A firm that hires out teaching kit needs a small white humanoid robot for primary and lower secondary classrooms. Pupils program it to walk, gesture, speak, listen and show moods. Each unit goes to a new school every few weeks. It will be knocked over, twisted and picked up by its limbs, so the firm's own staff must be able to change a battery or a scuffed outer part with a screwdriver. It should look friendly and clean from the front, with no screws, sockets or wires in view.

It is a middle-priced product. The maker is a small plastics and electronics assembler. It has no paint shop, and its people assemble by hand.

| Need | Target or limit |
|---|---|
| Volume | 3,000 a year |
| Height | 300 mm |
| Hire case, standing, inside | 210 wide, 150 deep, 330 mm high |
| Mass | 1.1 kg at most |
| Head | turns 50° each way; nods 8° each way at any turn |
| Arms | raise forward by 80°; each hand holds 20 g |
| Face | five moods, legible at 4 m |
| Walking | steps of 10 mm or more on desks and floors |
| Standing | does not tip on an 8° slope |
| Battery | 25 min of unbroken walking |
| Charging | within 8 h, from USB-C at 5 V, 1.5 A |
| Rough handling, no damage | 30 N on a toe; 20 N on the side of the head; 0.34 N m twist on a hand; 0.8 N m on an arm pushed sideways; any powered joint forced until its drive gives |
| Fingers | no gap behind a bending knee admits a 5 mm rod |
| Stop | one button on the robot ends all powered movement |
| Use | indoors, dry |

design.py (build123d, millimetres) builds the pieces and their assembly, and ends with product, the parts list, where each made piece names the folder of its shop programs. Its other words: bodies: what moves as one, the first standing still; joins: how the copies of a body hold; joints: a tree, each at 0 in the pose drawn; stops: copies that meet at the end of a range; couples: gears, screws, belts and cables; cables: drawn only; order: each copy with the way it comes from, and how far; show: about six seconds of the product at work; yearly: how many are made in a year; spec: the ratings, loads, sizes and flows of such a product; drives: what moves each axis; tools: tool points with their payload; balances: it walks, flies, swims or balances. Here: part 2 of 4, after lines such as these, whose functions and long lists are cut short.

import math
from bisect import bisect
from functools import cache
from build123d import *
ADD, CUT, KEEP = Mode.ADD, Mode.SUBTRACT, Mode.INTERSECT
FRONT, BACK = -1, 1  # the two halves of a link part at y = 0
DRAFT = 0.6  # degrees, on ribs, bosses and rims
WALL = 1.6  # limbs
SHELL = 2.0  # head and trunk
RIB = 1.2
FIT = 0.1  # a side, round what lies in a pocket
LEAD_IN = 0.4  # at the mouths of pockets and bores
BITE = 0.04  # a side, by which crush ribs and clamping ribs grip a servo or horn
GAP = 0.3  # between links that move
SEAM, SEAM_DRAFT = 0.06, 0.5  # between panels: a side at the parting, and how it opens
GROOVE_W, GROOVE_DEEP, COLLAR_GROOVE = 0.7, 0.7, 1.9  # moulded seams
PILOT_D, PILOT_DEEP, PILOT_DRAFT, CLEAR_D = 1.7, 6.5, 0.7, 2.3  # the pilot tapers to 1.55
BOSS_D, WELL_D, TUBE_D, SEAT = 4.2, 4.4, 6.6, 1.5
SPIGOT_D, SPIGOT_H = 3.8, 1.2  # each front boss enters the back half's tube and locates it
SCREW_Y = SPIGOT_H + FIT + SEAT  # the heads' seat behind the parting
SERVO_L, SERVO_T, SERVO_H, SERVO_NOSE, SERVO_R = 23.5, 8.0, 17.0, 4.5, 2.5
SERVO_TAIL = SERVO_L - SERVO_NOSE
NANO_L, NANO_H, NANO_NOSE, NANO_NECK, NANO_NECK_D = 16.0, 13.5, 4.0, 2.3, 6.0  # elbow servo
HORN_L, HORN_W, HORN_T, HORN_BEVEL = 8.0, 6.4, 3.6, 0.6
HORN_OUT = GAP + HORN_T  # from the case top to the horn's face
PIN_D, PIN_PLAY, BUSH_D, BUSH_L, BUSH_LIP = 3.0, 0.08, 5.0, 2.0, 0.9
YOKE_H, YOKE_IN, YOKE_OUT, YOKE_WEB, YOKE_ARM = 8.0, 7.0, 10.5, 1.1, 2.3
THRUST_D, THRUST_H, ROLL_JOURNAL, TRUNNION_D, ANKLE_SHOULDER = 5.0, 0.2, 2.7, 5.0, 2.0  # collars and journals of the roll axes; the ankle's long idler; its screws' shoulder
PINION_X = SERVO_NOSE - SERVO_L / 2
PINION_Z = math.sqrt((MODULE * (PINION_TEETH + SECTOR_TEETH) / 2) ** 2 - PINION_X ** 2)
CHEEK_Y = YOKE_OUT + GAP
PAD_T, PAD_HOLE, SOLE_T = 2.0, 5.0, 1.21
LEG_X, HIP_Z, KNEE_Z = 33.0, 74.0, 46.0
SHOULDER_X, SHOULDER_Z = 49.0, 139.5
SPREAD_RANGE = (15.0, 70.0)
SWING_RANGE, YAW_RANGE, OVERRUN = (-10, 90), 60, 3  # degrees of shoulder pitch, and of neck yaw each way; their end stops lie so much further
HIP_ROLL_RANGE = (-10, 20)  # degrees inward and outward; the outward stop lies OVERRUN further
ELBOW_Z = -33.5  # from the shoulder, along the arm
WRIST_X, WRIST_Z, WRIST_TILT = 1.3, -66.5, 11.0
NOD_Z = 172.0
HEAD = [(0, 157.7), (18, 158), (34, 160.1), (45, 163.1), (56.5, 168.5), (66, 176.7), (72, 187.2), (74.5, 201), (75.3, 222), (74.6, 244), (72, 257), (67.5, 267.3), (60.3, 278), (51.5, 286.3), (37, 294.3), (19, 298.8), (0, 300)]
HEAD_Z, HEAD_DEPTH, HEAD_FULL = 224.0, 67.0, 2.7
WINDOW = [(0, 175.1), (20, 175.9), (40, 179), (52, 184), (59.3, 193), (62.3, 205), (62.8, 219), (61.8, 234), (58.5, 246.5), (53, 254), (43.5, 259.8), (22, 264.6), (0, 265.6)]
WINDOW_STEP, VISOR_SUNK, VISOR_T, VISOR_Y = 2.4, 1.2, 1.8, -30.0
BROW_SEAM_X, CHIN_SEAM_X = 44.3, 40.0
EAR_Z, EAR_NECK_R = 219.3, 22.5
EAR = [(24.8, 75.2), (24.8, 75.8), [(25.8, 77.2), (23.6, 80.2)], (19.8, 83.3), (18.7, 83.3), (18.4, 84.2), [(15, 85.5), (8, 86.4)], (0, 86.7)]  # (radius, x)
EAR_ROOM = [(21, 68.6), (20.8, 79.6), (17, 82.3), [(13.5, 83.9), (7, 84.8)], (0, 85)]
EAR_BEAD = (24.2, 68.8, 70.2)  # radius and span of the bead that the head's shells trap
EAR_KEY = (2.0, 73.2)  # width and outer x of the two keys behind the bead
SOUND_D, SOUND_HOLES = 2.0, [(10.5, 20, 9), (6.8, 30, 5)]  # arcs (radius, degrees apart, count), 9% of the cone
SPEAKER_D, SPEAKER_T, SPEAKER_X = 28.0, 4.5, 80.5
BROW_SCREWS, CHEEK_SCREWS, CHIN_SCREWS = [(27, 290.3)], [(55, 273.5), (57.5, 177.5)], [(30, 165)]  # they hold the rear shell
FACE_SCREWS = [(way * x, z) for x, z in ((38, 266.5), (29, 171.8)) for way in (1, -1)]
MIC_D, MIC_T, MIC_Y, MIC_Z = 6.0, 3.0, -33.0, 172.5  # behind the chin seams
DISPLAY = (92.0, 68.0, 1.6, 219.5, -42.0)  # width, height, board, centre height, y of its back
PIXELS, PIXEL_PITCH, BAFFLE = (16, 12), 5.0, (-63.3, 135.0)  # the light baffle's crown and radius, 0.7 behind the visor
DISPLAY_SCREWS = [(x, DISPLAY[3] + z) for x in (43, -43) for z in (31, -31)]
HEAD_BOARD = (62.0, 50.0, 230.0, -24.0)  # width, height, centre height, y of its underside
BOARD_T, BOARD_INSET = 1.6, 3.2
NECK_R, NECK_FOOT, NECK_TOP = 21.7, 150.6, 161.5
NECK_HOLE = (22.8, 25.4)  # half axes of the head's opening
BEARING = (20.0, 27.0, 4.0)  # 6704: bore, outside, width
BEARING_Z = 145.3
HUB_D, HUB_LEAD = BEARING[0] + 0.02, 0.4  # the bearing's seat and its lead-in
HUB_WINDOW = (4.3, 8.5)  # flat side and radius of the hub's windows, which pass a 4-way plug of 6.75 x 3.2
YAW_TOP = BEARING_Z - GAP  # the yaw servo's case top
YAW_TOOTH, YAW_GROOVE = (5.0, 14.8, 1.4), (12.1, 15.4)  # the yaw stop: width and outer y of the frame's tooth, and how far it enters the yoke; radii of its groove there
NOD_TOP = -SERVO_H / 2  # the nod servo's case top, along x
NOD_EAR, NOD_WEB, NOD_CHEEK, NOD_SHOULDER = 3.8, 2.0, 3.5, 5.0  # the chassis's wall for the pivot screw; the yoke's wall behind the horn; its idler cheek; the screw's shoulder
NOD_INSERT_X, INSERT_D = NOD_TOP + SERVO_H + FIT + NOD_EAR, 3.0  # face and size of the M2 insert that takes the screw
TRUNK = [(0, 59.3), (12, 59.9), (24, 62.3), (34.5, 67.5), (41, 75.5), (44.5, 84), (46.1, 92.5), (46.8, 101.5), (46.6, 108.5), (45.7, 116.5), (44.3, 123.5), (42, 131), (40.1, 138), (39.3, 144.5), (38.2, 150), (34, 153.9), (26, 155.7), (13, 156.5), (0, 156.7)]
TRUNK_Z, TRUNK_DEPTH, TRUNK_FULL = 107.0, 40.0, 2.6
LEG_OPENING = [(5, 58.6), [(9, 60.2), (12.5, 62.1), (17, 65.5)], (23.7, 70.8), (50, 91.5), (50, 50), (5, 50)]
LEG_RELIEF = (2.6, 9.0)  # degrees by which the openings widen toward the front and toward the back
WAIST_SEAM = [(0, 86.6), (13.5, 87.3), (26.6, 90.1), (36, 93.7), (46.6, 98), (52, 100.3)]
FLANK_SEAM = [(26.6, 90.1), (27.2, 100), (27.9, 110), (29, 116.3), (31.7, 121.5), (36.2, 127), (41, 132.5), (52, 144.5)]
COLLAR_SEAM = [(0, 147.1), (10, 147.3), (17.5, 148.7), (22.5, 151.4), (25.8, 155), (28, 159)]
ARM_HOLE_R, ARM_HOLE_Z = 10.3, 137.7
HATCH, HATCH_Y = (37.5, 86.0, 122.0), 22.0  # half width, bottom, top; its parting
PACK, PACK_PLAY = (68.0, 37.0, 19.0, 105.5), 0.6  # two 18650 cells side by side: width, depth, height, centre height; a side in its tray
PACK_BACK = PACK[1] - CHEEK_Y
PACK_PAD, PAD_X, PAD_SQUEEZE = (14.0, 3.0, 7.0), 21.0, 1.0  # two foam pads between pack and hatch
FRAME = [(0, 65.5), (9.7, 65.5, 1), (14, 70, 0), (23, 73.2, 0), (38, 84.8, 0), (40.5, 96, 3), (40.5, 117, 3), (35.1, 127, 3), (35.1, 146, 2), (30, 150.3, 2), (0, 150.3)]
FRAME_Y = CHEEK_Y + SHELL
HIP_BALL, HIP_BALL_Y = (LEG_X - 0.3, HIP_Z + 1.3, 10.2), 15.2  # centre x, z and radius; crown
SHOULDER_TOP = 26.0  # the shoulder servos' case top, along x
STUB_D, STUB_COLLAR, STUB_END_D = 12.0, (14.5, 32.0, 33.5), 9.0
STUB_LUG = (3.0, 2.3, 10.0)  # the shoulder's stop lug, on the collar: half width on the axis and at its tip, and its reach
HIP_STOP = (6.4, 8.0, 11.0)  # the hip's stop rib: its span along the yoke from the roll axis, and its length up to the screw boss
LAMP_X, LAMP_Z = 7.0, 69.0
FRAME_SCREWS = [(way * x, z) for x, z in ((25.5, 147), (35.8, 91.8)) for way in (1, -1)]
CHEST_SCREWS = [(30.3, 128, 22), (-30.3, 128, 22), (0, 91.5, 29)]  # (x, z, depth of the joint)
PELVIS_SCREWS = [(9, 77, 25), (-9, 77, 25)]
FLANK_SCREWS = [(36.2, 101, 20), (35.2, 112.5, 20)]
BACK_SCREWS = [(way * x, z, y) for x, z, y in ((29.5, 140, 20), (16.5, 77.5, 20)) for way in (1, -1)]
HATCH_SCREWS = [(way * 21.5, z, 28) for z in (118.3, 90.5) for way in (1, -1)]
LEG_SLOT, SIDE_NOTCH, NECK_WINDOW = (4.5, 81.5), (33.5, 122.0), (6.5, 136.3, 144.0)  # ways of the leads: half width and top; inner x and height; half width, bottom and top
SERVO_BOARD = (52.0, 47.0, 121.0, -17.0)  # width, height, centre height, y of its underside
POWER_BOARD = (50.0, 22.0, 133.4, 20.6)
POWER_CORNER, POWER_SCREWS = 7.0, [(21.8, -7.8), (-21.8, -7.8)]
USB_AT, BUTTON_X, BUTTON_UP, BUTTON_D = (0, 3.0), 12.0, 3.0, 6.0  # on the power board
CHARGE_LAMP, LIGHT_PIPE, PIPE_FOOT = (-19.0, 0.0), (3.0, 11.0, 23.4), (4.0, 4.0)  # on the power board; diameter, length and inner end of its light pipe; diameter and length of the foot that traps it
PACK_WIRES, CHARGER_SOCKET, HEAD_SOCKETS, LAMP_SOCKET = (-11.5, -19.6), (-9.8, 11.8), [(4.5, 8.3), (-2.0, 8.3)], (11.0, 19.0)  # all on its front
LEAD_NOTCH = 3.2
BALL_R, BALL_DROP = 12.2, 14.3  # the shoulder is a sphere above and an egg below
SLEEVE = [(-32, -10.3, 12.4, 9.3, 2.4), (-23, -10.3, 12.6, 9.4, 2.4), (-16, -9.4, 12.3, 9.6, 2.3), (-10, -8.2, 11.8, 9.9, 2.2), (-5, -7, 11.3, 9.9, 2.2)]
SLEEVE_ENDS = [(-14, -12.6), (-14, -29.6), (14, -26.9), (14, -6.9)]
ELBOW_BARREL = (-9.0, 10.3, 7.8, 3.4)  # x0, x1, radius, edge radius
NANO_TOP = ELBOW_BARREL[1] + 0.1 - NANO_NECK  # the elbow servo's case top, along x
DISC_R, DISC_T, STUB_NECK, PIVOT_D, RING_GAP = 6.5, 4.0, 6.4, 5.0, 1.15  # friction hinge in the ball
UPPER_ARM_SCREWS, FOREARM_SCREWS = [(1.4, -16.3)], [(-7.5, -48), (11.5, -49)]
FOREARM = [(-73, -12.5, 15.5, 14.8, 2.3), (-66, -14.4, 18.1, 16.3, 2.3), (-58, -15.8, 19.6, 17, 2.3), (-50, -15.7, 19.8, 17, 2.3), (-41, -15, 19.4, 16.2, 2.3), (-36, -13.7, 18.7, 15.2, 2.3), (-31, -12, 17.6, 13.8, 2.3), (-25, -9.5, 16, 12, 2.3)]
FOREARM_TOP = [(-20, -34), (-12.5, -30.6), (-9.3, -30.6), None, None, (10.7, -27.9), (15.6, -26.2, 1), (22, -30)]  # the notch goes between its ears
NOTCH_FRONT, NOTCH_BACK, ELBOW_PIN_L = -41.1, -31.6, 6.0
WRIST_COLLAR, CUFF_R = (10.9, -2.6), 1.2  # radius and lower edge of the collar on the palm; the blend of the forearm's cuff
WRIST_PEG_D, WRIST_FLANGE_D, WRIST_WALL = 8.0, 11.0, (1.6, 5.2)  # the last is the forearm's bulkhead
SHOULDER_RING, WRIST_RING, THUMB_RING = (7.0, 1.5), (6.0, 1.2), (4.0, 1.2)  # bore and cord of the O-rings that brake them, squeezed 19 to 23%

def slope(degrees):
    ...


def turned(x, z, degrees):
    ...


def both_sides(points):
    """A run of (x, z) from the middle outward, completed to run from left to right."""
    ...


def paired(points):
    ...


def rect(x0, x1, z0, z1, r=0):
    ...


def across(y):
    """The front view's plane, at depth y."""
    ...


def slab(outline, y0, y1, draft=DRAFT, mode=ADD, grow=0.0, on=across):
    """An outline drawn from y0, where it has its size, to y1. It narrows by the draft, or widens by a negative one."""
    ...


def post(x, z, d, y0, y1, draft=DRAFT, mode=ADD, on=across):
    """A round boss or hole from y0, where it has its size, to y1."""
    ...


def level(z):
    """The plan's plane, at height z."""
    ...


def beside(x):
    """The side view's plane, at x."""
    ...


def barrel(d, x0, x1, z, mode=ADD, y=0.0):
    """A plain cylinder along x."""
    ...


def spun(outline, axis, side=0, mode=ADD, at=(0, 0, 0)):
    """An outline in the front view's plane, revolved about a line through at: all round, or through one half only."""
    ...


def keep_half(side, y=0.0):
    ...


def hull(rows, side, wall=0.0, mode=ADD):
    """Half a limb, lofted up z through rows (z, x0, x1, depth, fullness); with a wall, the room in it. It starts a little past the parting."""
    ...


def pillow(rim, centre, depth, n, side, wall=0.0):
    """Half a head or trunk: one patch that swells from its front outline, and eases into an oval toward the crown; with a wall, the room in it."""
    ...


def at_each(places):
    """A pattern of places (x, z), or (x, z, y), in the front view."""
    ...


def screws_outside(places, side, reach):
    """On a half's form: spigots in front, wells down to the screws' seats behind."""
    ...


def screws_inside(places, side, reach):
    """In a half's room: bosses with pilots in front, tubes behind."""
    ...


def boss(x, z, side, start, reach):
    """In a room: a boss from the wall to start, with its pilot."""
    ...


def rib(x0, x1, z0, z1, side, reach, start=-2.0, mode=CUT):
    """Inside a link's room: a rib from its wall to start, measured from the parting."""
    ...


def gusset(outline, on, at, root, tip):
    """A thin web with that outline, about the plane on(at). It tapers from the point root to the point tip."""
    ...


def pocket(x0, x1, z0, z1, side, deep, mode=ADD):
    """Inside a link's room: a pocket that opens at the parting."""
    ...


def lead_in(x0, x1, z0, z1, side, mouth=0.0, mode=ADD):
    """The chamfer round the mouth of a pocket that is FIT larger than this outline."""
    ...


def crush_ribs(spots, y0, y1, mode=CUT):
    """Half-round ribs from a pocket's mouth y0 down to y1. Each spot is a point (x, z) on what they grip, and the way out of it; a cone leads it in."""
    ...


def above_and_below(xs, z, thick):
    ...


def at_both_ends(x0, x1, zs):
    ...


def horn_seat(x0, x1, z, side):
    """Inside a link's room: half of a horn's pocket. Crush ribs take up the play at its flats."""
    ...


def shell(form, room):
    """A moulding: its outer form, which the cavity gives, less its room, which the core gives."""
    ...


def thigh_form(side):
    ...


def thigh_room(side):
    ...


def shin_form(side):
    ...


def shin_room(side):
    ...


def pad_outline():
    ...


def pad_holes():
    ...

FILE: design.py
@cache
def make_sole_pad():
    with BuildPart() as pad:
        slab(pad_outline(), 0, PAD_T, 0, on=level)
        for x, y in pad_holes():
            post(x, y, PAD_HOLE, -1, 3, 0, CUT, level)
    return pad.part


@cache
def make_left_thigh_front():
    return shell(thigh_form(FRONT), thigh_room(FRONT))


@cache
def make_left_thigh_back():
    return shell(thigh_form(BACK), thigh_room(BACK))


@cache
def make_left_shin_front():
    return shell(shin_form(FRONT), shin_room(FRONT))


@cache
def make_left_shin_back():
    return shell(shin_form(BACK), shin_room(BACK))


# ---------------------------------------------------------------- head and neck

def head_skin(side, wall=0.0):
    return pillow(tuple(HEAD), HEAD_Z, HEAD_DEPTH, HEAD_FULL, side, wall)


def window():
    return [both_sides(WINDOW)[1:]]


def board_holes(wide, high):
    return [(way * (wide / 2 - BOARD_INSET), up * (high / 2 - BOARD_INSET)) for way in (1, -1) for up in (1, -1)]


def face_panel(outline, places):
    """One of the four panels round the visor; the edge toward the visor is stepped."""
    with BuildPart() as step:
        slab(window(), -35, -75, 0, grow=WINDOW_STEP)
        add(head_skin(FRONT, GROOVE_DEEP), mode=CUT)
    with BuildPart() as form:
        slab(outline, 0, -70, SEAM_DRAFT, grow=-SEAM)
        add(head_skin(FRONT), mode=KEEP)
        add(step.part, mode=CUT)
        screws_outside(places, FRONT, 50)
    return form.part


@cache
def brow_form():
    return face_panel(rect(-BROW_SEAM_X, BROW_SEAM_X, HEAD_Z + 20, 305), paired(BROW_SCREWS))


@cache
def chin_form():
    return face_panel(rect(-CHIN_SEAM_X, CHIN_SEAM_X, 150, HEAD_Z - 30), paired(CHIN_SCREWS))


@cache
def cheek_form():
    return face_panel([(BROW_SEAM_X, 305), (BROW_SEAM_X, HEAD_Z + 10), (CHIN_SEAM_X, HEAD_Z - 10), (CHIN_SEAM_X, 150), (80, 150), (80, 305)], CHEEK_SCREWS)


@cache
def rear_head_form():
    with BuildPart() as form:
        add(head_skin(BACK))
        keep_half(BACK)
        screws_outside(head_screws(), BACK, 50)
    return form.part


def head_screws():
    return paired(BROW_SCREWS + CHEEK_SCREWS + CHIN_SCREWS)


@cache
def head_room(side):
    with BuildPart() as room:
        add(head_skin(side, SHELL))
        if side == BACK:
            for x, z in paired(CHIN_SCREWS):  # ties their tubes to the wall
                rib(x - 2.4, x + 2.4, z - 10, z, side, 40)
        screws_inside(head_screws(), side, 50)
        barrel(2 * EAR_NECK_R + 0.2, -80, 80, EAR_Z)
        pocket(-80, 80, EAR_Z - EAR_BEAD[0], EAR_Z + EAR_BEAD[0], side, EAR_KEY[0] / 2 + FIT)  # notches for the ears' keys
        with BuildSketch(level(150)):
            Ellipse(*NECK_HOLE)
        extrude(amount=18)
        if side == FRONT:
            slab(window(), VISOR_Y, -70, grow=0.5)
            with at_each(FACE_SCREWS):
                boss(0, 0, side, -VISOR_Y + VISOR_T, 66)
            with at_each(paired([(CHIN_SEAM_X, MIC_Z)])):  # the microphones listen through the chin seams
                post(0, 0, MIC_D + 2.2, MIC_Y, -60, -DRAFT, CUT)
                post(0, 0, MIC_D + 0.05, MIC_Y + 0.5, MIC_Y - MIC_T, 0)
                post(0, 0, 3.6, MIC_Y, MIC_Y - MIC_T - 2.5, 0)
    return room.part


@cache
def make_brow_panel():
    return shell(brow_form(), head_room(FRONT))


@cache
def make_chin_panel():
    return shell(chin_form(), head_room(FRONT))


@cache
def make_left_cheek_panel():
    return shell(cheek_form(), head_room(FRONT))


@cache
def make_rear_head_shell():
    return shell(rear_head_form(), head_room(BACK))


@cache
def visor_form():
    with BuildPart() as form:
        slab(window(), VISOR_Y, -70, grow=0.2)
        add(head_skin(FRONT, VISOR_SUNK), mode=KEEP)
        for x, z in FACE_SCREWS:
            inward = math.copysign(1, HEAD_Z - z)
            slab(rect(x - 3.5, x + 3.5, *sorted((z - 3 * inward, z + 9 * inward)), 2), VISOR_Y, VISOR_Y - VISOR_T, 0)
    return form.part


@cache
def visor_room():
    with BuildPart() as room:
        slab(window(), VISOR_Y + 1, -70, grow=0.2 - WALL)
        add(head_skin(FRONT, VISOR_SUNK + VISOR_T), mode=KEEP)
        with at_each(FACE_SCREWS):
            post(0, 0, CLEAR_D, VISOR_Y + 1, VISOR_Y - 3, 0)
    return room.part


@cache
def make_visor():
    return shell(visor_form(), visor_room())


@cache
def baffle_form():
    (crown, r), face = BAFFLE, DISPLAY[4] - DISPLAY[2]
    wide, high = (n * PIXEL_PITCH / 2 + RIB / 2 + 0.1 for n in PIXELS)
    with BuildPart() as form:
        slab(rect(-wide, wide, DISPLAY[3] - high, DISPLAY[3] + high, 0.6), face, crown - 1)
        with Locations((0, crown + r, HEAD_Z)):
            Sphere(r, mode=KEEP)
        for x, z in DISPLAY_SCREWS:
            slab(rect(x - 3.8, x + 3.8, z - 3.8, z + 3.8, 2), face, face - WALL, 0)
    return form.part


@cache
def baffle_room():
    face, half = DISPLAY[4] - DISPLAY[2], (PIXEL_PITCH - RIB) / 2
    with BuildPart() as cell:
        slab(rect(-half, half, -half, half), face + 0.5, BAFFLE[0] - 1)
    with BuildPart() as room:
        with at_each(DISPLAY_SCREWS):
            post(0, 0, CLEAR_D, face + 0.5, face - WALL - 0.5, 0)
        with at_each([(p.position.X, DISPLAY[3] + p.position.Y) for p in GridLocations(PIXEL_PITCH, PIXEL_PITCH, *PIXELS).local_locations]):
            add(cell.part)
    return room.part


@cache
def make_light_baffle():
    """A cell for each LED, so that each lights its own square of the opal visor."""
    return shell(baffle_form(), baffle_room())


def about_x(outline):
    """An outline of (radius, x), redrawn in the front view's plane."""
    return [about_x(p) if isinstance(p, list) else (p[1], p[0]) for p in outline]


@cache
def ear_form():
    r, x0, x1 = EAR_BEAD
    with BuildPart() as form:
        spun(about_x([(0, x0), (r, x0), (r, x1 - 0.1), (EAR_NECK_R, x1), (EAR_NECK_R, EAR[0][1] - 0.1), *EAR]), Axis.X)
        slab(rect(x1 - 0.5, EAR_KEY[1], 0.3 - r, r - 0.3), -EAR_KEY[0] / 2, EAR_KEY[0] / 2, 0)
    return form.part


@cache
def ear_room():
    with BuildPart() as room:
        spun(about_x([(0, EAR_ROOM[0][1]), *EAR_ROOM]), Axis.X)
        spun(about_x([(SPEAKER_D / 2 + 0.12, SPEAKER_X - 2.5), (SPEAKER_D / 2 + 1.3, SPEAKER_X - 2.5), (SPEAKER_D / 2 + 1.4, 86), (SPEAKER_D / 2 - 1.1, 86), (SPEAKER_D / 2 - 1, SPEAKER_X), (SPEAKER_D / 2 + 0.12, SPEAKER_X)]), Axis.X, mode=CUT)  # the speaker's seat
        for r, step, count in SOUND_HOLES:  # toward the back
            with Locations([(0, *turned(r, 0, step * (k - (count - 1) / 2))) for k in range(count)]):
                barrel(SOUND_D, 82, 88, 0)
    return room.part


@cache
def make_ear_pod():
    return shell(ear_form(), ear_room())


@cache
def chassis_form():
    """A plate behind the visor, which is the parting: display posts in front; board posts and the nod servo's pocket behind."""
    back, x0, x1 = VISOR_Y + WALL, NOD_TOP - 0.3 - RIB, NOD_TOP + SERVO_H + 0.2 + NOD_EAR
    high = SERVO_T / 2 + 1.5
    (top_x, top_z), _, (low_x, low_z), _ = FACE_SCREWS
    outline = [(low_x + 4, low_z - 3.6, 3), (low_x + 5, 181, 2), (50, 183, 4), (50, 258, 4), (top_x + 3, top_z + 4, 4), (top_x - 8, top_z + 4, 4), (20, 259, 4)]
    with BuildPart() as form:
        slab(outline + [(-x, z, r) for x, z, r in outline[::-1]] + [(-14, low_z - 3.6, 0), (-12, NOD_Z - high - 0.4, 0), (13, NOD_Z - high - 0.4, 0), (15, low_z - 3.6, 0)], VISOR_Y, back, 0)
        for way in (1, -1):
            slab(rect(*sorted((way * 32, way * 44)), 195, 244, 4), VISOR_Y - 1, back + 1, 0, CUT)
            slab(rect(way * 24 - RIB / 2, way * 24 + RIB / 2, 178, 257), back - 0.5, back + 2)
        slab(rect(-14, 14, 221, 243, 4), VISOR_Y - 1, back + 1, 0, CUT)
        with at_each(DISPLAY_SCREWS):
            post(0, 0, BOSS_D + 0.3, VISOR_Y + 0.5, DISPLAY[4])
            post(0, 0, PILOT_D, DISPLAY[4] - 0.2, DISPLAY[4] + PILOT_DEEP, PILOT_DRAFT, CUT)
        with at_each(board_holes(*HEAD_BOARD[:2])):
            post(0, HEAD_BOARD[2], BOSS_D + 0.3, back - 0.5, HEAD_BOARD[3])
            post(0, HEAD_BOARD[2], PILOT_D, HEAD_BOARD[3] + 0.2, VISOR_Y + 1, PILOT_DRAFT, CUT)
        with at_each(FACE_SCREWS):
            post(0, 0, CLEAR_D, VISOR_Y - 1, back + 1, 0, CUT)
        slab(rect(x0 - 0.2, x1 + 0.2, NOD_Z - high - 0.2, NOD_Z + high + 0.2, 1), back - 0.5, SERVO_NOSE)
        for x in (x0 + 2.2, x1 - 2.2):  # gussets
            add(gusset([(back - 0.5, NOD_Z + high - 0.5), (-8, NOD_Z + high - 0.5), (back - 0.5, NOD_Z + 30)], beside, x, (back - 1, NOD_Z), (-7, NOD_Z)))
        case = (NOD_TOP, NOD_TOP + SERVO_H, NOD_Z - SERVO_T / 2, NOD_Z + SERVO_T / 2)
        slab(rect(*case), -SERVO_TAIL - 0.05, 6, -DRAFT, CUT, grow=FIT)
        slab(rect(*case), SERVO_NOSE - LEAD_IN - 0.3, SERVO_NOSE + FIT, -45, CUT)
        crush_ribs(above_and_below((NOD_TOP + 2, NOD_TOP + SERVO_H - 2), NOD_Z, SERVO_T), SERVO_NOSE - 1, -SERVO_TAIL - 0.5, ADD)
        crush_ribs(at_both_ends(*case[:2], [NOD_Z]), -8, -SERVO_TAIL - 0.5, ADD)
        slab(rect(NOD_TOP + 1, NOD_TOP + SERVO_H - 0.3, NOD_Z - SERVO_T / 2 + 0.4, NOD_Z + SERVO_T / 2 - 0.1), VISOR_Y - 1, -SERVO_TAIL + 1, -DRAFT, CUT)
        slab(rect(-LEAD_NOTCH / 2, LEAD_NOTCH / 2, NOD_Z - 8, NOD_Z), -14, 6, -DRAFT, CUT)  # way of the servo's lead
        slab(rect(x0 - 2, NOD_TOP + 0.2, NOD_Z - 8, NOD_Z + 8), -7.5, 6, -DRAFT, CUT)  # room for the neck yoke's cheek
    return form.part


@cache
def make_head_chassis():
    with BuildPart() as chassis:
        add(chassis_form())
        barrel(INSERT_D, 5, 15, NOD_Z, CUT)  # drilled for the pivot screw's insert
    return chassis.part


def nod_cheeks():
    """The x spans of the neck yoke's horn cheek and idler cheek."""
    idler = NOD_TOP + SERVO_H + 0.2 + NOD_EAR + 0.5
    return (NOD_TOP - HORN_OUT - NOD_WEB, NOD_TOP - GAP), (idler, idler + NOD_CHEEK)


def yaw_groove(z0, z1, end, grow=0.0, mode=CUT):
    """The arc that the frame's tooth sweeps under the neck yoke, whose two ends are the stops, and the tooth's way in from behind, as far as y = end."""
    half, (inner, outer), sections = YAW_TOOTH[0] / 2, YAW_GROOVE, []
    for z, by in ((z0, grow), (z1, grow - slope(DRAFT) * (z1 - z0))):
        with BuildSketch(level(z), mode=Mode.PRIVATE) as groove:
            Circle(outer + by)
            Circle(inner - by, mode=CUT)
            for way in (1, -1):
                with Locations(Rot(0, 0, way * (YAW_RANGE + OVERRUN)) * Pos(-way * (half + by + NECK_R), 0)):
                    Rectangle(2 * NECK_R, 2 * NECK_R, mode=CUT)
            with Locations((0, end)):
                Rectangle(2 * (half + GAP + by), end - outer + 1, align=(Align.CENTER, Align.MAX))
            fillet(groove.vertices(), GAP + grow)
        sections.append(groove.sketch)
    loft(sections, ruled=True, mode=mode)


@cache
def neck_moulding():
    """Collar, bearing hub and the two cheeks of the nod axis in one."""
    floor, hub, horn_top = NECK_FOOT + SHELL, BEARING[0] / 2, YAW_TOP + HORN_OUT
    (h0, h1), (i0, i1) = nod_cheeks()
    with BuildPart() as neck:
        spun([(0, BEARING_Z), (hub + 0.25, BEARING_Z), (hub + 0.32, BEARING_Z + BEARING[2]), (hub + 0.9, BEARING_Z + BEARING[2]), (hub + 1, NECK_FOOT), (NECK_R - 0.2, NECK_FOOT, 0.8), (NECK_R, NECK_TOP),
              (NECK_R - WALL, NECK_TOP), (NECK_R - WALL - 0.2, floor, 0.8), (hub - 1.3, floor), (hub - 1.4, horn_top + YOKE_WEB), (0, horn_top + YOKE_WEB)], Axis.Z)
        yaw_groove(floor - 0.5, floor + 1, NECK_R - 1, RIB, ADD)  # the roof over the yaw stop's groove
        slab(rect(h0 - 0.2, h1 + 0.1, -5.7, 5.7, 0.8), floor - 0.5, NOD_Z + HORN_L / 2, on=level)
        slab(rect(NOD_TOP - HORN_OUT, h1 + 1, -HORN_W / 2, HORN_W / 2), floor + 1, NOD_Z + 6, -DRAFT, CUT, grow=-0.14, on=level)  # the horn's channel, its lead-in, and the rib that the horn comes to rest on
        slab(rect(NOD_TOP - HORN_OUT, h1 + 1, -HORN_W / 2, HORN_W / 2), NOD_Z + HORN_L / 2 - 2 * LEAD_IN, NOD_Z + 5, -30, CUT, on=level)
        slab(rect(h0 + 1, h1 - 0.3, -RIB / 2, RIB / 2), NOD_Z - HORN_L / 2, floor, -DRAFT, on=level)
        slab(rect(i0 - 0.1, i1 + 0.3, -5, 5, 0.8), floor - 0.5, NOD_Z + 4.5, on=level)
        for x, way in ((h0, -1), (i1, 1)):  # buttresses
            add(gusset([(x - way * 0.4, floor - 0.5), (way * (NECK_R - 1), floor - 0.5), (way * (NECK_R - 1), NECK_TOP - 1), (x - way * 0.4, NOD_Z - 5)], across, 0, (0, floor - 1), (0, NOD_Z - 4)))
        yaw_groove(NECK_FOOT, NECK_FOOT + YAW_TOOTH[2] + GAP, NECK_R + 1)
        slab(rect(-HORN_L / 2, HORN_L / 2, -HORN_W / 2, HORN_W / 2, 0.7), horn_top, BEARING_Z - 1, -DRAFT, CUT, grow=0.01, on=level)
        post(0, 0, 2.2, BEARING_Z, floor, 0, CUT, level)
        flat, r = HUB_WINDOW
        for y in (-1, 1):  # the head's leads pass in front, plugs and all; the rear window evens the wall
            with BuildSketch(level(BEARING_Z - 1)) as way:
                Circle(r)
                with Locations((0, y * (flat + r / 2))):
                    Rectangle(2 * r, r, mode=KEEP)
                fillet(way.vertices().group_by(Axis.Y)[0 if y > 0 else -1], 0.8)
            extrude(way.sketch, amount=8, mode=CUT, taper=-DRAFT)
    return neck.part


@cache
def make_neck_yoke():
    with BuildPart() as neck:
        add(neck_moulding())
        barrel(2.2, 0, -16, NOD_Z, CUT)  # horn screw
        barrel(PIN_D + 0.1, 0, 18, NOD_Z, CUT)  # reamed: it runs on the pivot screw's shoulder
        r, top = HUB_D / 2, BEARING_Z + BEARING[2]
        spun([(r - HUB_LEAD - 1, BEARING_Z - 1), (r, BEARING_Z + HUB_LEAD), (r, top), (r + 2, top), (r + 2, BEARING_Z - 1)], Axis.Z, mode=CUT)  # turned for the bearing
    return neck.part


# ---------------------------------------------------------------- trunk

def trunk_skin(side, wall=0.0):
    return pillow(tuple(TRUNK), TRUNK_Z, TRUNK_DEPTH, TRUNK_FULL, side, wall)


def flipped(outline, way):
    return [flipped(p, way) if isinstance(p, list) else (way * p[0], *p[1:]) for p in outline]


def curve(points):
    return [points[0], points[1:-1], points[-1]]


def band(points, wide):
    """A strip along a run of points."""
    run, sides = [Vector(*p) for p in points], ([], [])
    for k, p in enumerate(run):
        way = (run[min(k + 1, len(run) - 1)] - run[max(k - 1, 0)]).normalized() * wide / 2
        sides[0].append((p.X - way.Y, p.Y + way.X))
        sides[1].append((p.X + way.Y, p.Y - way.X))
    return curve(sides[0]) + curve(sides[1][::-1])


def collar_seam(side, backing=0.0):
    """The groove round the collar; with a backing, the rib that runs behind it."""
    with BuildPart() as seam:
        slab(band(both_sides(COLLAR_SEAM), GROOVE_W + 2 * backing), -(0.2 + 2 * backing) * side, side * 36, -DRAFT)
        add(trunk_skin(side, COLLAR_GROOVE + backing), mode=CUT)
    return seam.part


def cut_leg_openings(side):
    for way in (1, -1):
        slab(flipped(LEG_OPENING if side == FRONT else [(8, 50), (8, 62.3), (12.7, 62.3), *LEG_OPENING[3:5]], way), -side, side * 36, -LEG_RELIEF[side == BACK], CUT)


def neck_and_arm_holes():
    post(0, 0, 2 * (NECK_R + GAP), 146, 160, 0, on=level)
    barrel(2 * ARM_HOLE_R, -50, 50, ARM_HOLE_Z)


def outer_screws(places, form):
    """Screws of the back shell and hatch: wells on the form, tubes in the room."""
    with at_each(places):
        if form:
            post(0, 0, WELL_D, SEAT, 25, -DRAFT, CUT)
        else:
            post(0, 0, TUBE_D, -1, 25, -DRAFT, CUT)
            post(0, 0, BOSS_D + 0.3, 0, -1.5, -4)
            post(0, 0, CLEAR_D, -0.5, SEAT + 0.5, 0)


def panel_room(screws, holes):
    with BuildPart() as room:
        add(trunk_skin(FRONT, SHELL))
        if holes:
            add(collar_seam(FRONT, RIB), mode=CUT)
            neck_and_arm_holes()
        with at_each([(x, z, -y) for x, z, y in screws]):
            boss(0, 0, FRONT, 0, 25)
    return room.part


@cache
def chest_form():
    with BuildPart() as form:
        slab([*curve(both_sides(WAIST_SEAM[:3])), FLANK_SEAM[1:-1], FLANK_SEAM[-1], (52, 165), (-52, 165), *flipped([FLANK_SEAM[-1], FLANK_SEAM[-2:0:-1]], -1)], 0, -45, SEAM_DRAFT, grow=-SEAM)
        add(trunk_skin(FRONT), mode=KEEP)
        add(collar_seam(FRONT), mode=CUT)
    return form.part


@cache
def chest_room():
    return panel_room(CHEST_SCREWS, True)


@cache
def flank_form():
    with BuildPart() as form:
        slab([*curve(WAIST_SEAM[2:]), FLANK_SEAM[-1], FLANK_SEAM[-2:0:-1]], 0, -45, SEAM_DRAFT, grow=-SEAM)
        add(trunk_skin(FRONT), mode=KEEP)
    return form.part


@cache
def flank_room():
    return panel_room(FLANK_SCREWS, True)


@cache
def pelvis_form():
    with BuildPart() as form:
        slab([*curve(both_sides(WAIST_SEAM)), (52, 50), (-52, 50)], 0, -45, SEAM_DRAFT, grow=-2 * SEAM)
        add(trunk_skin(FRONT), mode=KEEP)
        cut_leg_openings(FRONT)
    return form.part


@cache
def pelvis_room():
    return panel_room(PELVIS_SCREWS, False)


def hatch_outline():
    return rect(-HATCH[0], HATCH[0], HATCH[1], HATCH[2], 4)


@cache
def back_form():
    with BuildPart() as form:
        add(trunk_skin(BACK))
        keep_half(BACK)
        add(collar_seam(BACK), mode=CUT)
        cut_leg_openings(BACK)
        slab(hatch_outline(), 18, 45, -DRAFT, CUT)
        outer_screws(BACK_SCREWS, True)
    return form.part


@cache
def back_room():
    x, z = USB_AT[0], POWER_BOARD[2] + USB_AT[1]
    with BuildPart() as room:
        add(trunk_skin(BACK, SHELL))
        add(collar_seam(BACK, RIB), mode=CUT)
        neck_and_arm_holes()
        outer_screws(BACK_SCREWS, False)
        lamp, (d, _, end) = (-CHARGE_LAMP[0], POWER_BOARD[2] + CHARGE_LAMP[1]), LIGHT_PIPE
        post(*lamp, d + 2 * RIB, end + PIPE_FOOT[1], 42, -DRAFT, CUT)
        with BuildPart():
            post(*lamp, d - 0.04, end, 42, 0)
            slab(rect(x - 6.6, x + 6.6, z - 3.9, z + 3.9, 2), 25, 42)  # takes the overmould of a USB-C plug, 12.35 x 6.5
            for way in (1, -1):
                pocket(*sorted((way * 7.5, way * 16.5)), 58, 71, BACK, 20.3)  # blunts the rim of the leg's opening
                post(way * BUTTON_X, POWER_BOARD[2] + BUTTON_UP, BUTTON_D + 0.9, 25, 42)
    return room.part


@cache
def hatch_form():
    with BuildPart() as form:
        slab(hatch_outline(), HATCH_Y, 45, grow=-0.15)
        add(trunk_skin(BACK), mode=KEEP)
        outer_screws(HATCH_SCREWS, True)
    return form.part


@cache
def hatch_room():
    with BuildPart() as room:
        add(trunk_skin(BACK, SHELL))
        outer_screws(HATCH_SCREWS, False)
        with BuildPart(mode=CUT):
            for way in (1, -1):
                for x in (way * PAD_X - 4, way * PAD_X, way * PAD_X + 4):  # these press the pack's pads
                    rib(x - RIB / 2, x + RIB / 2, PACK[3] - 5, PACK[3] + 5, BACK, 45, PACK_BACK + PACK_PAD[1] - PAD_SQUEEZE, ADD)
                rib(*sorted((way * (HATCH[0] - 2.4), way * (HATCH[0] + 1))), HATCH[1] + 2.2, HATCH[2] - 2.2, BACK, 45, HATCH_Y + 0.3, ADD)  # end wall
    return room.part


@cache
def make_chest_shell():
    return shell(chest_form(), chest_room())


@cache
def make_left_flank_panel():
    return shell(flank_form(), flank_room())


@cache
def make_pelvis_shell():
    return shell(pelvis_form(), pelvis_room())


@cache
def make_back_shell():
    return shell(back_form(), back_room())


@cache
def make_battery_hatch():
    return shell(hatch_form(), hatch_room())


def panel_screws():
    return CHEST_SCREWS + PELVIS_SCREWS + FLANK_SCREWS + flipped(FLANK_SCREWS, -1)


def outer_bosses(places, side, top):
    with at_each(places):
        post(0, 0, BOSS_D, side * top, side * (FRAME_Y - 0.5), -DRAFT)
        post(0, 0, PILOT_D, side * (top + 0.5), side * max(top - PILOT_DEEP, CHEEK_Y + 0.7), PILOT_DRAFT, CUT)


def pack_tray():
    wide, high = PACK[0] / 2 + PACK_PLAY, PACK[2] / 2 + PACK_PLAY
    return rect(-wide, wide, PACK[3] - high, PACK[3] + high)

@cache
def frame_form(side):
    x, z, r = HIP_BALL
    with BuildPart() as form:
        slab(FRAME[1:-1] + flipped(FRAME[-2:0:-1], -1), 0, side * FRAME_Y)
        for way in (1, -1):  # the hip balls are the cheeks that carry the roll journals
            with BuildPart(mode=Mode.PRIVATE) as cheek:
                with BuildSketch(Plane.XY.offset(z)):
                    with BuildLine():
                        Polyline((way * x, side * HIP_BALL_Y), (way * x, 0), (way * x + r + 0.1, 0), (way * x + r, side * (CHEEK_Y + 0.9)))
                        TangentArc((way * x, side * HIP_BALL_Y), (way * x + r, side * (CHEEK_Y + 0.9)), tangent=(1, 0))
                    make_face()
                revolve(axis=Axis((way * x, 0, z), (0, 1, 0)))
                slab(flipped([(20, 55), (50, 55), (50, HIP_Z + 1), (LEG_X + 3, HIP_Z - 6), (20, HIP_Z - 6.5)], way), -side, side * 20, -DRAFT, CUT)
            add(cheek.part)
        spun([(0, BEARING_Z - RIB), (BEARING[1] / 2 + 1.6, BEARING_Z - RIB + 0.2), (BEARING[1] / 2 + 1.6, FRAME[-1][1] - 0.4), (0, FRAME[-1][1] - 0.2)], Axis.Z, side)
        if side == FRONT:
            with BuildPart():
                for x, z, y in panel_screws():
                    post(x, z, TUBE_D, -y - 1, -FRAME_Y + 0.5, -DRAFT)
            with at_each([(x, z, -y) for x, z, y in panel_screws()]):
                post(0, 0, BOSS_D + 0.1, 0, -1.5, -4, CUT)
            outer_bosses([(x, SERVO_BOARD[2] + z) for x, z in board_holes(*SERVO_BOARD[:2])], side, -SERVO_BOARD[3])
        else:
            for places in (BACK_SCREWS, HATCH_SCREWS):
                outer_bosses([place[:2] for place in places], side, places[0][2])
            outer_bosses([(x, POWER_BOARD[2] + z) for x, z in POWER_SCREWS], side, POWER_BOARD[3])
            slab(pack_tray(), FRAME_Y - 2 * LEAD_IN, FRAME_Y + FIT, -30, CUT, grow=-FIT)  # lead-in of the pack's tray
            post(LEG_X + PINION_X, HIP_Z + PINION_Z, WELL_D + 2, FRAME_Y - 0.5, FRAME_Y + 0.7)  # covers the pinion's screw
            wide, reach, high = YAW_TOOTH
            slab(rect(-wide / 2, wide / 2, BEARING_Z + 2, NECK_FOOT + high), reach, 0, -DRAFT)  # the neck's stop tooth, on the bearing's seat
        screws_outside(FRAME_SCREWS, side, 20)
    return form.part


def frame_rib(way, side, x0, x1, z0, z1, start=-2.0):
    """One of a set of ribs on the frame's left (way 1) or right (way -1)."""
    rib(*sorted((way * x0, way * x1)), z0, z1, side, CHEEK_Y + 1, start, ADD)


def roll_cradle(way, side):
    """The ribs that grip a hip roll servo. The left hip has its gears behind, the right one in front."""
    geared, z, half, end = way == side, HIP_Z + PINION_Z, SERVO_T / 2 + 2.5 * FIT, LEG_X + PINION_X + SERVO_NOSE
    nose, tail = end + 2.5 * FIT, end - SERVO_L - 2.5 * FIT
    with BuildPart() as cradle:
        frame_rib(way, side, tail - RIB, nose + RIB * (not geared), z + half, z + half + RIB)
        frame_rib(way, side, tail - RIB, tail, z - half - 0.5, z + half + 0.5)
        frame_rib(way, side, tail - RIB, 18.5 if geared else nose + RIB, z - half - RIB, z - half)
        if not geared:
            frame_rib(way, side, nose, nose + RIB, z - half - 0.5, z + half + 0.5)
        lead_in(*sorted((way * (end - SERVO_L), way * end)), z - SERVO_T / 2, z + SERVO_T / 2, side, mode=CUT)
        grips = above_and_below((way * (tail + 2), way * (17 if geared else nose - 3.5)), z, SERVO_T) + [(way * (end - SERVO_L), z + up, -way, 0) for up in (2.8, -2.8)]
        grips += [(way * (nose - 3.5), z + SERVO_T / 2, 0, 1)] if geared else [(way * end, z + up, way, 0) for up in (1, -1)]
        crush_ribs(grips, 0, side * (CHEEK_Y + 1), ADD)
        frame_rib(way, side, 13, 13 + RIB, z - half - 0.5, z + half + 0.5, (YOKE_IN - GAP if geared else SERVO_H - YOKE_IN + GAP) - BITE)
        pocket(*sorted((way * (tail - 2), way * (tail + 0.5))), z - LEAD_NOTCH / 2, z + LEAD_NOTCH / 2, side, LEAD_NOTCH / 2, CUT)
    return cradle.part


def hip_stop(way, side):
    """In the frame's room: the rib that a bar of the hip's yoke meets as the leg is spread, while the roll gears are still in mesh."""
    near, far, length = HIP_STOP
    corners = [turned(x, z, HIP_ROLL_RANGE[1] + OVERRUN) for x, z, _ in rect(near, far, YOKE_H / 2, YOKE_H / 2 + length)]
    slab([(way * (LEG_X + x), HIP_Z + z) for x, z in corners], side * YOKE_IN, side * (CHEEK_Y + 1), -DRAFT, CUT)


def shoulder_stop(way, side):
    """The block between a stub's two journals that its lug meets: in the front half with the arm back, in the back half with it raised."""
    (root, tip, reach), (collar_d, collar_0, collar_1) = STUB_LUG, STUB_COLLAR
    swing, foot = SWING_RANGE[side == BACK] + side * OVERRUN, root + (tip - root) * collar_d / 2 / reach
    low, near, far = (turned(side * half, r, -swing) for half, r in ((foot + WALL, collar_d / 2), (foot, collar_d / 2), (tip, reach)))
    on_plate = lambda y, z, up: (side * (CHEEK_Y + 1), z + up * slope(DRAFT) * (CHEEK_Y + 1 - abs(y)))
    outline = [(y, SHOULDER_Z + z) for y, z in (low, near, far, on_plate(*far, 1), on_plate(*low, -1))]
    slab(outline, way * (collar_0 - 0.5), way * (collar_1 + 0.5), 0, on=beside)


def shoulder_cradle(way, side):
    """The ribs that grip a shoulder servo, and the stub's two journals."""
    foot, floor, (_, collar_0, collar_1) = SHOULDER_TOP - SERVO_H - 0.15, SHOULDER_Z - SERVO_TAIL - 0.15, STUB_COLLAR
    case = sorted((way * (SHOULDER_TOP - SERVO_H), way * SHOULDER_TOP))
    with BuildPart() as cradle:
        frame_rib(way, side, foot - RIB, foot, floor - 0.5, BEARING_Z - 0.5)
        frame_rib(way, side, foot - RIB, SHOULDER_TOP + 0.15 + RIB, floor - RIB, floor)
        frame_rib(way, side, SHOULDER_TOP + 0.15, SHOULDER_TOP + 0.15 + RIB, floor - 0.5, SHOULDER_Z - 8)
        frame_rib(way, side, 10, SHOULDER_TOP, SHOULDER_Z + SERVO_NOSE + 0.15, BEARING_Z + 0.1)
        for x in (12.5, 22.5):
            frame_rib(way, side, x, x + RIB, floor - 0.5, BEARING_Z - 0.5, SERVO_T / 2 - BITE)
        crush_ribs(at_both_ends(*case, (floor + 3, SHOULDER_Z - 9.5)), 0, side * (CHEEK_Y + 1), ADD)
        lead_in(*case, SHOULDER_Z - SERVO_TAIL, SHOULDER_Z + SERVO_NOSE - 1, side, mode=CUT)
        pocket(way * 18 - LEAD_NOTCH / 2, way * 18 + LEAD_NOTCH / 2, floor - 2, floor + 0.5, side, LEAD_NOTCH / 2, CUT)
        frame_rib(way, side, collar_0 - 2.5, collar_0 - 0.2, SHOULDER_Z - 8, 155)
        frame_rib(way, side, collar_1 + 0.2, 38, SHOULDER_Z - 8, 155)
        shoulder_stop(way, side)
    return cradle.part


@cache
def frame_room(side):
    half, yaw_floor, (_, collar_0, collar_1) = SERVO_T / 2 + 2.5 * FIT, YAW_TOP - SERVO_H - 0.15, STUB_COLLAR
    _, (tray_x, tray_0, _), (_, tray_1, _), _ = pack_tray()
    edge, plate = FRAME[5][0], (side * (CHEEK_Y - 0.1), side * (FRAME_Y + 0.2))
    with BuildPart() as room:
        slab(rect(-50, 50, 55, 160), -side, side * CHEEK_Y, 0)
        with BuildPart(mode=CUT):  # the pack's tray, which also boxes the frame in
            for z in (tray_0 - RIB, tray_1):
                frame_rib(1, side, -edge - 1, edge + 1, z, z + RIB)
            for way in (1, -1):
                frame_rib(way, side, edge - RIB - 0.1, edge + 1, tray_0 - 0.5, tray_1 + 0.5)
                frame_rib(way, side, tray_x, edge, PACK[3] + 0.5, PACK[3] + 0.5 + RIB)
                if side == FRONT:  # ties the screw boss under it
                    x, z = FRAME_SCREWS[2]
                    frame_rib(way, side, x - 1.9, x + 1.9, z, tray_0 - 0.5)
        with BuildPart(mode=CUT):  # seats of the neck bearing, the yaw servo and the lamps
            frame_rib(1, side, -BEARING[1] / 2 - 1.5, BEARING[1] / 2 + 1.5, BEARING_Z - RIB + 0.1, 155)
            for way in (1, -1):
                if side == BACK:
                    frame_rib(way, side, half, half + RIB, yaw_floor - 0.5, YAW_TOP - 4.5)
                    frame_rib(way, side, -1, half + RIB, yaw_floor - RIB, yaw_floor)
                else:
                    frame_rib(way, side, 2.6, half + 0.3, yaw_floor, yaw_floor + 8, SERVO_NOSE + 0.05)
                    frame_rib(way, side, 2.6, half + RIB, yaw_floor - RIB, yaw_floor)
                    frame_rib(way, side, half, half + RIB, yaw_floor - 0.5, yaw_floor + 8)
                frame_rib(way, side, LAMP_X - 1.1, LAMP_X + 2.3, 60, LAMP_Z + 3)
        add([cradle(way, side) for cradle in (roll_cradle, shoulder_cradle) for way in (1, -1)], mode=CUT)
        for way in (1, -1):
            hip_stop(way, side)
        screws_inside(FRAME_SCREWS, side, CHEEK_Y + 1)
        seat, lip, top = BEARING[1] / 2 + 0.02, BEARING[1] / 2 - 1.1, BEARING_Z + BEARING[2]
        spun([(0, BEARING_Z - 2), (lip, BEARING_Z - 2), (lip, BEARING_Z - 0.1), (seat, BEARING_Z - 0.02), (seat, top + 0.02), (lip, top + 0.1), (lip, top + 4), (0, top + 4)], Axis.Z)
        for way in (1, -1):
            with BuildPart():  # bores, and the notch for the leads
                barrel(STUB_D + 0.25, way * (SHOULDER_TOP + 0.3), way * collar_0, SHOULDER_Z)
                barrel(STUB_END_D + 0.25, way * collar_1, way * 39, SHOULDER_Z)
                pocket(*sorted((way * (SHOULDER_TOP - SERVO_H - 0.05), way * (SHOULDER_TOP + FIT))), SHOULDER_Z, SHOULDER_Z + SERVO_NOSE + FIT, side, SERVO_T / 2 + FIT)
                barrel(3.1, way * (LAMP_X - 2), way * (LAMP_X + 3), LAMP_Z)
                barrel(3.9, way * (LAMP_X - 0.05), way * (LAMP_X + 1.05), LAMP_Z)
                post(way * LEG_X, HIP_Z, PIN_D + PIN_PLAY, side * (CHEEK_Y - 1), side * (YOKE_OUT + THRUST_H + ROLL_JOURNAL + 0.2), 0)
                post(way * LEG_X, HIP_Z, PIN_D, side * (CHEEK_Y + LEAD_IN), side * (CHEEK_Y - FIT), -45)
                if way == side:
                    post(way * (LEG_X + PINION_X), HIP_Z + PINION_Z, WELL_D, side * (CHEEK_Y - 1), -16 if side == FRONT else FRAME_Y - 0.45)  # round the pinion's screw
                slab(rect(*sorted((way * SIDE_NOTCH[0], way * 45)), SIDE_NOTCH[1] - 2.5, SIDE_NOTCH[1] + 2.5, 2), *plate, 0)
        with BuildPart():  # the slot and the side notches are open at the edge: the leads are laid in, not threaded
            slab(rect(-LEG_SLOT[0], LEG_SLOT[0], 58, LEG_SLOT[1], 2.5), *plate, 0)
            slab(pack_tray() if side == BACK else rect(-NECK_WINDOW[0], *NECK_WINDOW, 2), *plate, 0)
        with BuildPart():
            for x, z, y in panel_screws():
                post(x, z, WELL_D, side * (CHEEK_Y - 1) if side == BACK else SEAT - y, FRAME_Y + 0.2 if side == BACK else -CHEEK_Y + 1, -DRAFT)
                if side == FRONT:
                    post(x, z, CLEAR_D, SEAT + 0.5 - y, -y - 0.5, 0)
        if side == BACK:
            with BuildPart():
                slab(rect(-SERVO_T / 2 - FIT, SERVO_T / 2 + FIT, yaw_floor + 0.1, BEARING_Z + 0.15), SERVO_TAIL + 1, -0.5, -0.5)
                lead_in(-SERVO_T / 2, SERVO_T / 2, YAW_TOP - SERVO_H, YAW_TOP - 4, side)
            crush_ribs(at_both_ends(-SERVO_T / 2, SERVO_T / 2, (yaw_floor + 2, YAW_TOP - 6)), 0, FRAME_Y + 1)
    return room.part


@cache
def make_frame_front():
    return shell(frame_form(FRONT), frame_room(FRONT))


@cache
def make_frame_back():
    return shell(frame_form(BACK), frame_room(BACK))


def bare_board(outline, screw_holes, wire_holes=()):
    with BuildPart() as board:
        slab(outline, 0, BOARD_T, 0, on=level)
        for d, holes in ((2.2, screw_holes), (1.4, wire_holes)):
            for x, y in holes:
                post(x, y, d, -1, 3, 0, CUT, level)
    return board.part


def board_outline(board, corner=0.0):
    x, y = board[0] / 2, board[1] / 2
    return [(-x, -y), (x, -y), (x, y - corner), (x - corner, y), (corner - x, y), (-x, y - corner)] if corner else rect(-x, x, -y, y)


def servo_board_outline():
    """Notched at the top, where the head's leads come through the frame."""
    (half, low, _), (a, b, c, d) = NECK_WINDOW, board_outline(SERVO_BOARD)
    return [a, b, c, (half, c[1]), (half, low - SERVO_BOARD[2]), (-half, low - SERVO_BOARD[2]), (-half, c[1]), d]


def pack_wire(way):
    """Where the pack's plus (way 1) or minus (way -1) wire is soldered in."""
    return PACK_WIRES[0] + 2.7 * way, PACK_WIRES[1]


@cache
def make_servo_board():
    return bare_board(servo_board_outline(), board_holes(*SERVO_BOARD[:2]), [pack_wire(1), pack_wire(-1)])


@cache
def make_power_board():
    return bare_board(board_outline(POWER_BOARD, POWER_CORNER), POWER_SCREWS)


@cache
def make_head_board():
    return bare_board(board_outline(HEAD_BOARD), board_holes(*HEAD_BOARD[:2]))


# ---------------------------------------------------------------- arms and hands

def egg(wall):
    r, drop = BALL_R - wall, BALL_DROP - wall
    return [(0, r), [(r * math.sin(t), (r if t < math.pi / 2 else drop) * math.cos(t)) for t in (k * math.pi / 12 for k in range(1, 12))], (0, -drop)]


def elbow_barrel(side, wall):
    x0, x1, r, edge = ELBOW_BARREL
    spun([(x0 + wall, 0), (x1 - wall, 0), (x1 - wall - 0.2, r - wall, edge - wall), (x0 + wall + 0.2, r - wall, edge - wall)], Axis.X, side, at=(0, 0, ELBOW_Z))


def sleeve(side, wall):
    with BuildPart() as part:
        hull(SLEEVE, side, wall)
        slab(SLEEVE_ENDS, -side * bool(wall) * 0.8, side * 12, mode=KEEP, grow=-wall * 0.8)
    return part.part


def shoulder_slot():
    """The fan that the stub's neck sweeps in the ball; its two edges are the hinge's stops."""
    (low, high), half = (180 - a for a in SPREAD_RANGE), STUB_NECK / 2 + 0.03
    return [turned(0, half, low), turned(16, half, low), turned(19, 0, (low + high) / 2), turned(16, -half, high), turned(0, -half, high)]


@cache
def upper_arm_form(side):
    seat = DISC_T / 2 + RING_GAP + SCREW_Y
    with BuildPart() as form:
        spun(egg(0), Axis.Z, side)
        add(sleeve(side, 0))
        elbow_barrel(side, 0)
        screws_outside(UPPER_ARM_SCREWS, side, 14)
        if side == FRONT:
            post(0, 0, PIVOT_D + 1, -0.5, seat - SEAT - FIT)
        else:
            post(0, 0, WELL_D, seat, 14, -DRAFT, CUT)
    return form.part


@cache
def upper_arm_room(side):
    foot, tail, face = NANO_TOP - NANO_H, ELBOW_Z + NANO_L - NANO_NOSE, DISC_T / 2 + (0.02 if side == FRONT else RING_GAP)
    with BuildPart() as room:
        spun(egg(WALL), Axis.Z)
        add(sleeve(side, WALL))
        elbow_barrel(0, 1.3)
        pocket(-4.5, 6.5, -17, -5, side, 6.3)
        if side == FRONT:  # the stub's disc turns on a post, and is clamped between a cross of ribs and the O-ring under the back half's seat
            rib(-4.8, 4.8, -RIB / 2, RIB / 2, side, 14, face)
            rib(-RIB / 2, RIB / 2, -4.8, 4.8, side, 14, face)
            post(0, 0, PIVOT_D + 3, 0, 6, 0)
            post(0, 0, PIVOT_D - 0.1, 5, -14, -DRAFT, CUT)
            post(0, 0, PILOT_D, 5.5, -9.8, PILOT_DRAFT)
        else:
            post(0, 0, SHOULDER_RING[0] + 2 * SHOULDER_RING[1], face, 14, -DRAFT, CUT)
            post(0, 0, SHOULDER_RING[0] - 0.05, face - 0.6, face + 1, 0, CUT)  # centres the ring
            post(0, 0, PIVOT_D + 0.1, 0, face + SPIGOT_H + FIT, 0)
            post(0, 0, CLEAR_D, 0, 8, 0)
        with BuildPart(mode=Mode.PRIVATE) as slot:
            slab(shoulder_slot(), side * (DISC_T / 2 + (GAP if side == FRONT else 4.8)), -side * 0.7, -DRAFT)
            post(0, 0, 10.6, -8, 8, 0, CUT)
        add(slot.part)
        rib(-12, foot - 0.1, ELBOW_Z - 9, ELBOW_Z + 3, side, 12)
        rib(-12, 14, tail + 0.2, tail + 0.2 + RIB, side, 12)
        (x, z), half = UPPER_ARM_SCREWS[0], 1.5 if side == FRONT else 2.4
        rib(x - half, x + half, tail + 0.5, z, side, 12)
        screws_inside(UPPER_ARM_SCREWS, side, 12)
        pocket(foot - FIT, NANO_TOP + FIT, ELBOW_Z - 1.5, tail + FIT, side, SERVO_T / 2 + FIT)
        lead_in(foot, NANO_TOP, ELBOW_Z - NANO_NOSE, tail, side)
        spun([(foot - 0.2, 0), (NANO_TOP + 0.2, 0), (NANO_TOP + 0.15, NANO_NOSE + 0.15), (foot - 0.15, NANO_NOSE + 0.15)], Axis.X, at=(0, 0, ELBOW_Z))
        for x in (-3, 4.8):  # the two halves clamp the elbow servo between these
            rib(x, x + RIB, ELBOW_Z - 9, tail + 0.5, side, 12, SERVO_T / 2 - BITE)
        barrel(NANO_NECK_D + 0.06, NANO_TOP, 12, ELBOW_Z)
        barrel(PIN_D, -10, foot + 0.5, ELBOW_Z)
        if side == BACK:
            pocket(-6, -3.3, tail - 4, tail + 3, side, 6)  # way of the elbow servo's lead
    return room.part


@cache
def make_shoulder_stub():
    """Along x from the shoulder's centre: disc, neck, two journals with a collar and its stop lug between, and jaws on the horn."""
    (collar_d, c0, c1), top = STUB_COLLAR, SHOULDER_TOP - SHOULDER_X
    c0, c1, end = c0 - SHOULDER_X, c1 - SHOULDER_X, -BALL_R - 1.2
    root, tip, reach = STUB_LUG
    with BuildPart() as stub:
        spun([(top + 0.5, 0), (top + 0.55, STUB_D / 2, 0.4), (c0 + 0.02, STUB_D / 2), (c0 + 0.06, collar_d / 2), (c1 - 0.06, collar_d / 2), (c1 - 0.02, STUB_END_D / 2), (end - 0.05, STUB_END_D / 2), (end, 0)], Axis.X)
        slab([(-root, 0), (root, 0), (tip, reach, 0.4), (-tip, reach, 0.4)], c0 + 0.06, c1 - 0.06, 0, on=beside)
        for side in (FRONT, BACK):
            slab(rect(end - 1, 0, -STUB_NECK / 2, STUB_NECK / 2), 0, side * DISC_T / 2, 0)
            post(0, 0, 2 * DISC_R, 0, side * DISC_T / 2, 0)
            slab(rect(top - 1, top + HORN_OUT + 0.1, -HORN_W / 2, HORN_W / 2), 0, side * 8, -DRAFT, CUT, grow=0.03)
            slab(rect(top, top + HORN_OUT + 1.8, -WELL_D / 2, WELL_D / 2), 0, side * 8, -DRAFT, CUT)
        post(0, 0, PIVOT_D + 0.25, -3, 3, 0, CUT)
    return stub.part


def at_wrist(points):
    """Points of the hand's frame, in the arm's."""
    return [(WRIST_X + x, WRIST_Z + z) for x, z in (turned(p[0], p[1], -WRIST_TILT) for p in points)]


def forearm_top(side):
    low, (inner, outer) = (NOTCH_FRONT if side == FRONT else NOTCH_BACK), (FOREARM_TOP[2][0], FOREARM_TOP[5][0])
    return [*FOREARM_TOP[:3], (inner, low, 4.5 if side == FRONT else 0), (outer, low, 5.5 if side == FRONT else 2), *FOREARM_TOP[5:], (22, -20), (-20, -20)]


@cache
def forearm_form(side):
    with BuildPart() as form:
        hull(FOREARM, side)
        slab(at_wrist(rect(-25, 25, -15, 0)), -side, side * 20, -DRAFT, CUT)
        fillet(form.faces().filter_by(GeomType.BSPLINE).sort_by(SortBy.AREA)[-1].edges().sort_by(Axis.Z)[0], CUFF_R)
        keep_half(side)
        slab(forearm_top(side), -side, side * 20, -DRAFT, CUT)
        if side == FRONT:  # the upper arm comes to lie here when the elbow bends
            with BuildPart(mode=Mode.PRIVATE) as sweep_:
                spun([(-10.8, 3.5), (0, 3.5), (10, 6.1), (12.9, 6.1), (13.5, 25), (-11.4, 25)], Axis.X, at=(0, 0, ELBOW_Z))
                slab([(-13, -20), (-13, ELBOW_Z), [(-9.5, ELBOW_Z - 3.6), (1, NOTCH_FRONT + 0.5), (11.5, ELBOW_Z - 3.9)], (15, ELBOW_Z), (15, -20)], 1, -24, -DRAFT, KEEP)
            add(sweep_.part, mode=CUT)
        screws_outside(FOREARM_SCREWS, side, 20)
    return form.part


@cache
def forearm_room(side):
    horn, (w0, w1) = NANO_TOP + NANO_NECK, WRIST_WALL
    with BuildPart() as room:
        hull(FOREARM, side, WALL)
        rib(horn + 0.2, 24, ELBOW_Z + HORN_W / 2 + 0.15, -20, side, 20)  # the horn's seat in the outer ear
        rib(horn + 0.4, 24, ELBOW_Z - HORN_W / 2 - 0.15 - RIB, ELBOW_Z - HORN_W / 2 - 0.15, side, 20)
        rib(horn + 0.2, horn + 3.6, ELBOW_Z - HORN_W / 2 - 0.5, ELBOW_Z + HORN_W / 2 + 0.5, side, 20, HORN_L / 2 + 0.03)
        rib(-20, ELBOW_BARREL[0] - 0.2, ELBOW_Z - 3.2, -20, side, 20)
        slab(at_wrist(rect(-25, 25, w0 + 0.15, w1 - 0.15)), -2 * side, side * 20, -DRAFT, CUT)  # the wrist's bulkhead
        slab(at_wrist(rect(-6, -3.08, w1 - 0.5, w1 + 3)), side * (WRIST_FLANGE_D / 2 + 0.4), side * 20, -DRAFT, CUT)  # its stop
        screws_inside(FOREARM_SCREWS, side, 20)
        (a, b), (c, d) = at_wrist([(0, 0), (0, w1 + 1)])
        add(Solid.make_cylinder(WRIST_PEG_D / 2 + 0.125, w1 + 1, Plane((a, 0, b), z_dir=(c - a, 0, d - b))))
        horn_seat(horn + 0.1, horn + HORN_OUT + FIT, ELBOW_Z, side)
        barrel(WELL_D, horn + 1, horn + HORN_OUT + 1.75, ELBOW_Z)
        barrel(PIN_D + 0.15, NANO_TOP - NANO_H - ELBOW_PIN_L - 0.25, -8, ELBOW_Z)
    return room.part


def sector(inner, outer, towards, half, at=(0, 0)):
    """A piece of a ring about that point, half degrees to each side of that direction."""
    def arc(r, way):
        return [(at[0] + x, at[1] + z) for x, z in (turned(r, 0, towards + way * half * k / 2) for k in range(-2, 3))]
    return curve(arc(inner, 1)) + curve(arc(outer, -1))


def cut_wrist_collar(wall):
    """The palm's shoulder, and the plain collar that rises from it into the cuff."""
    r, z = WRIST_COLLAR[0] - wall, WRIST_COLLAR[1] - wall
    spun([(r - 0.1, 5), (r, z, 0.3), (r + 1.2, z - 0.3, 2), (r + 5, z - 3.5), (r + 5, 5)], Axis.Z, mode=CUT)
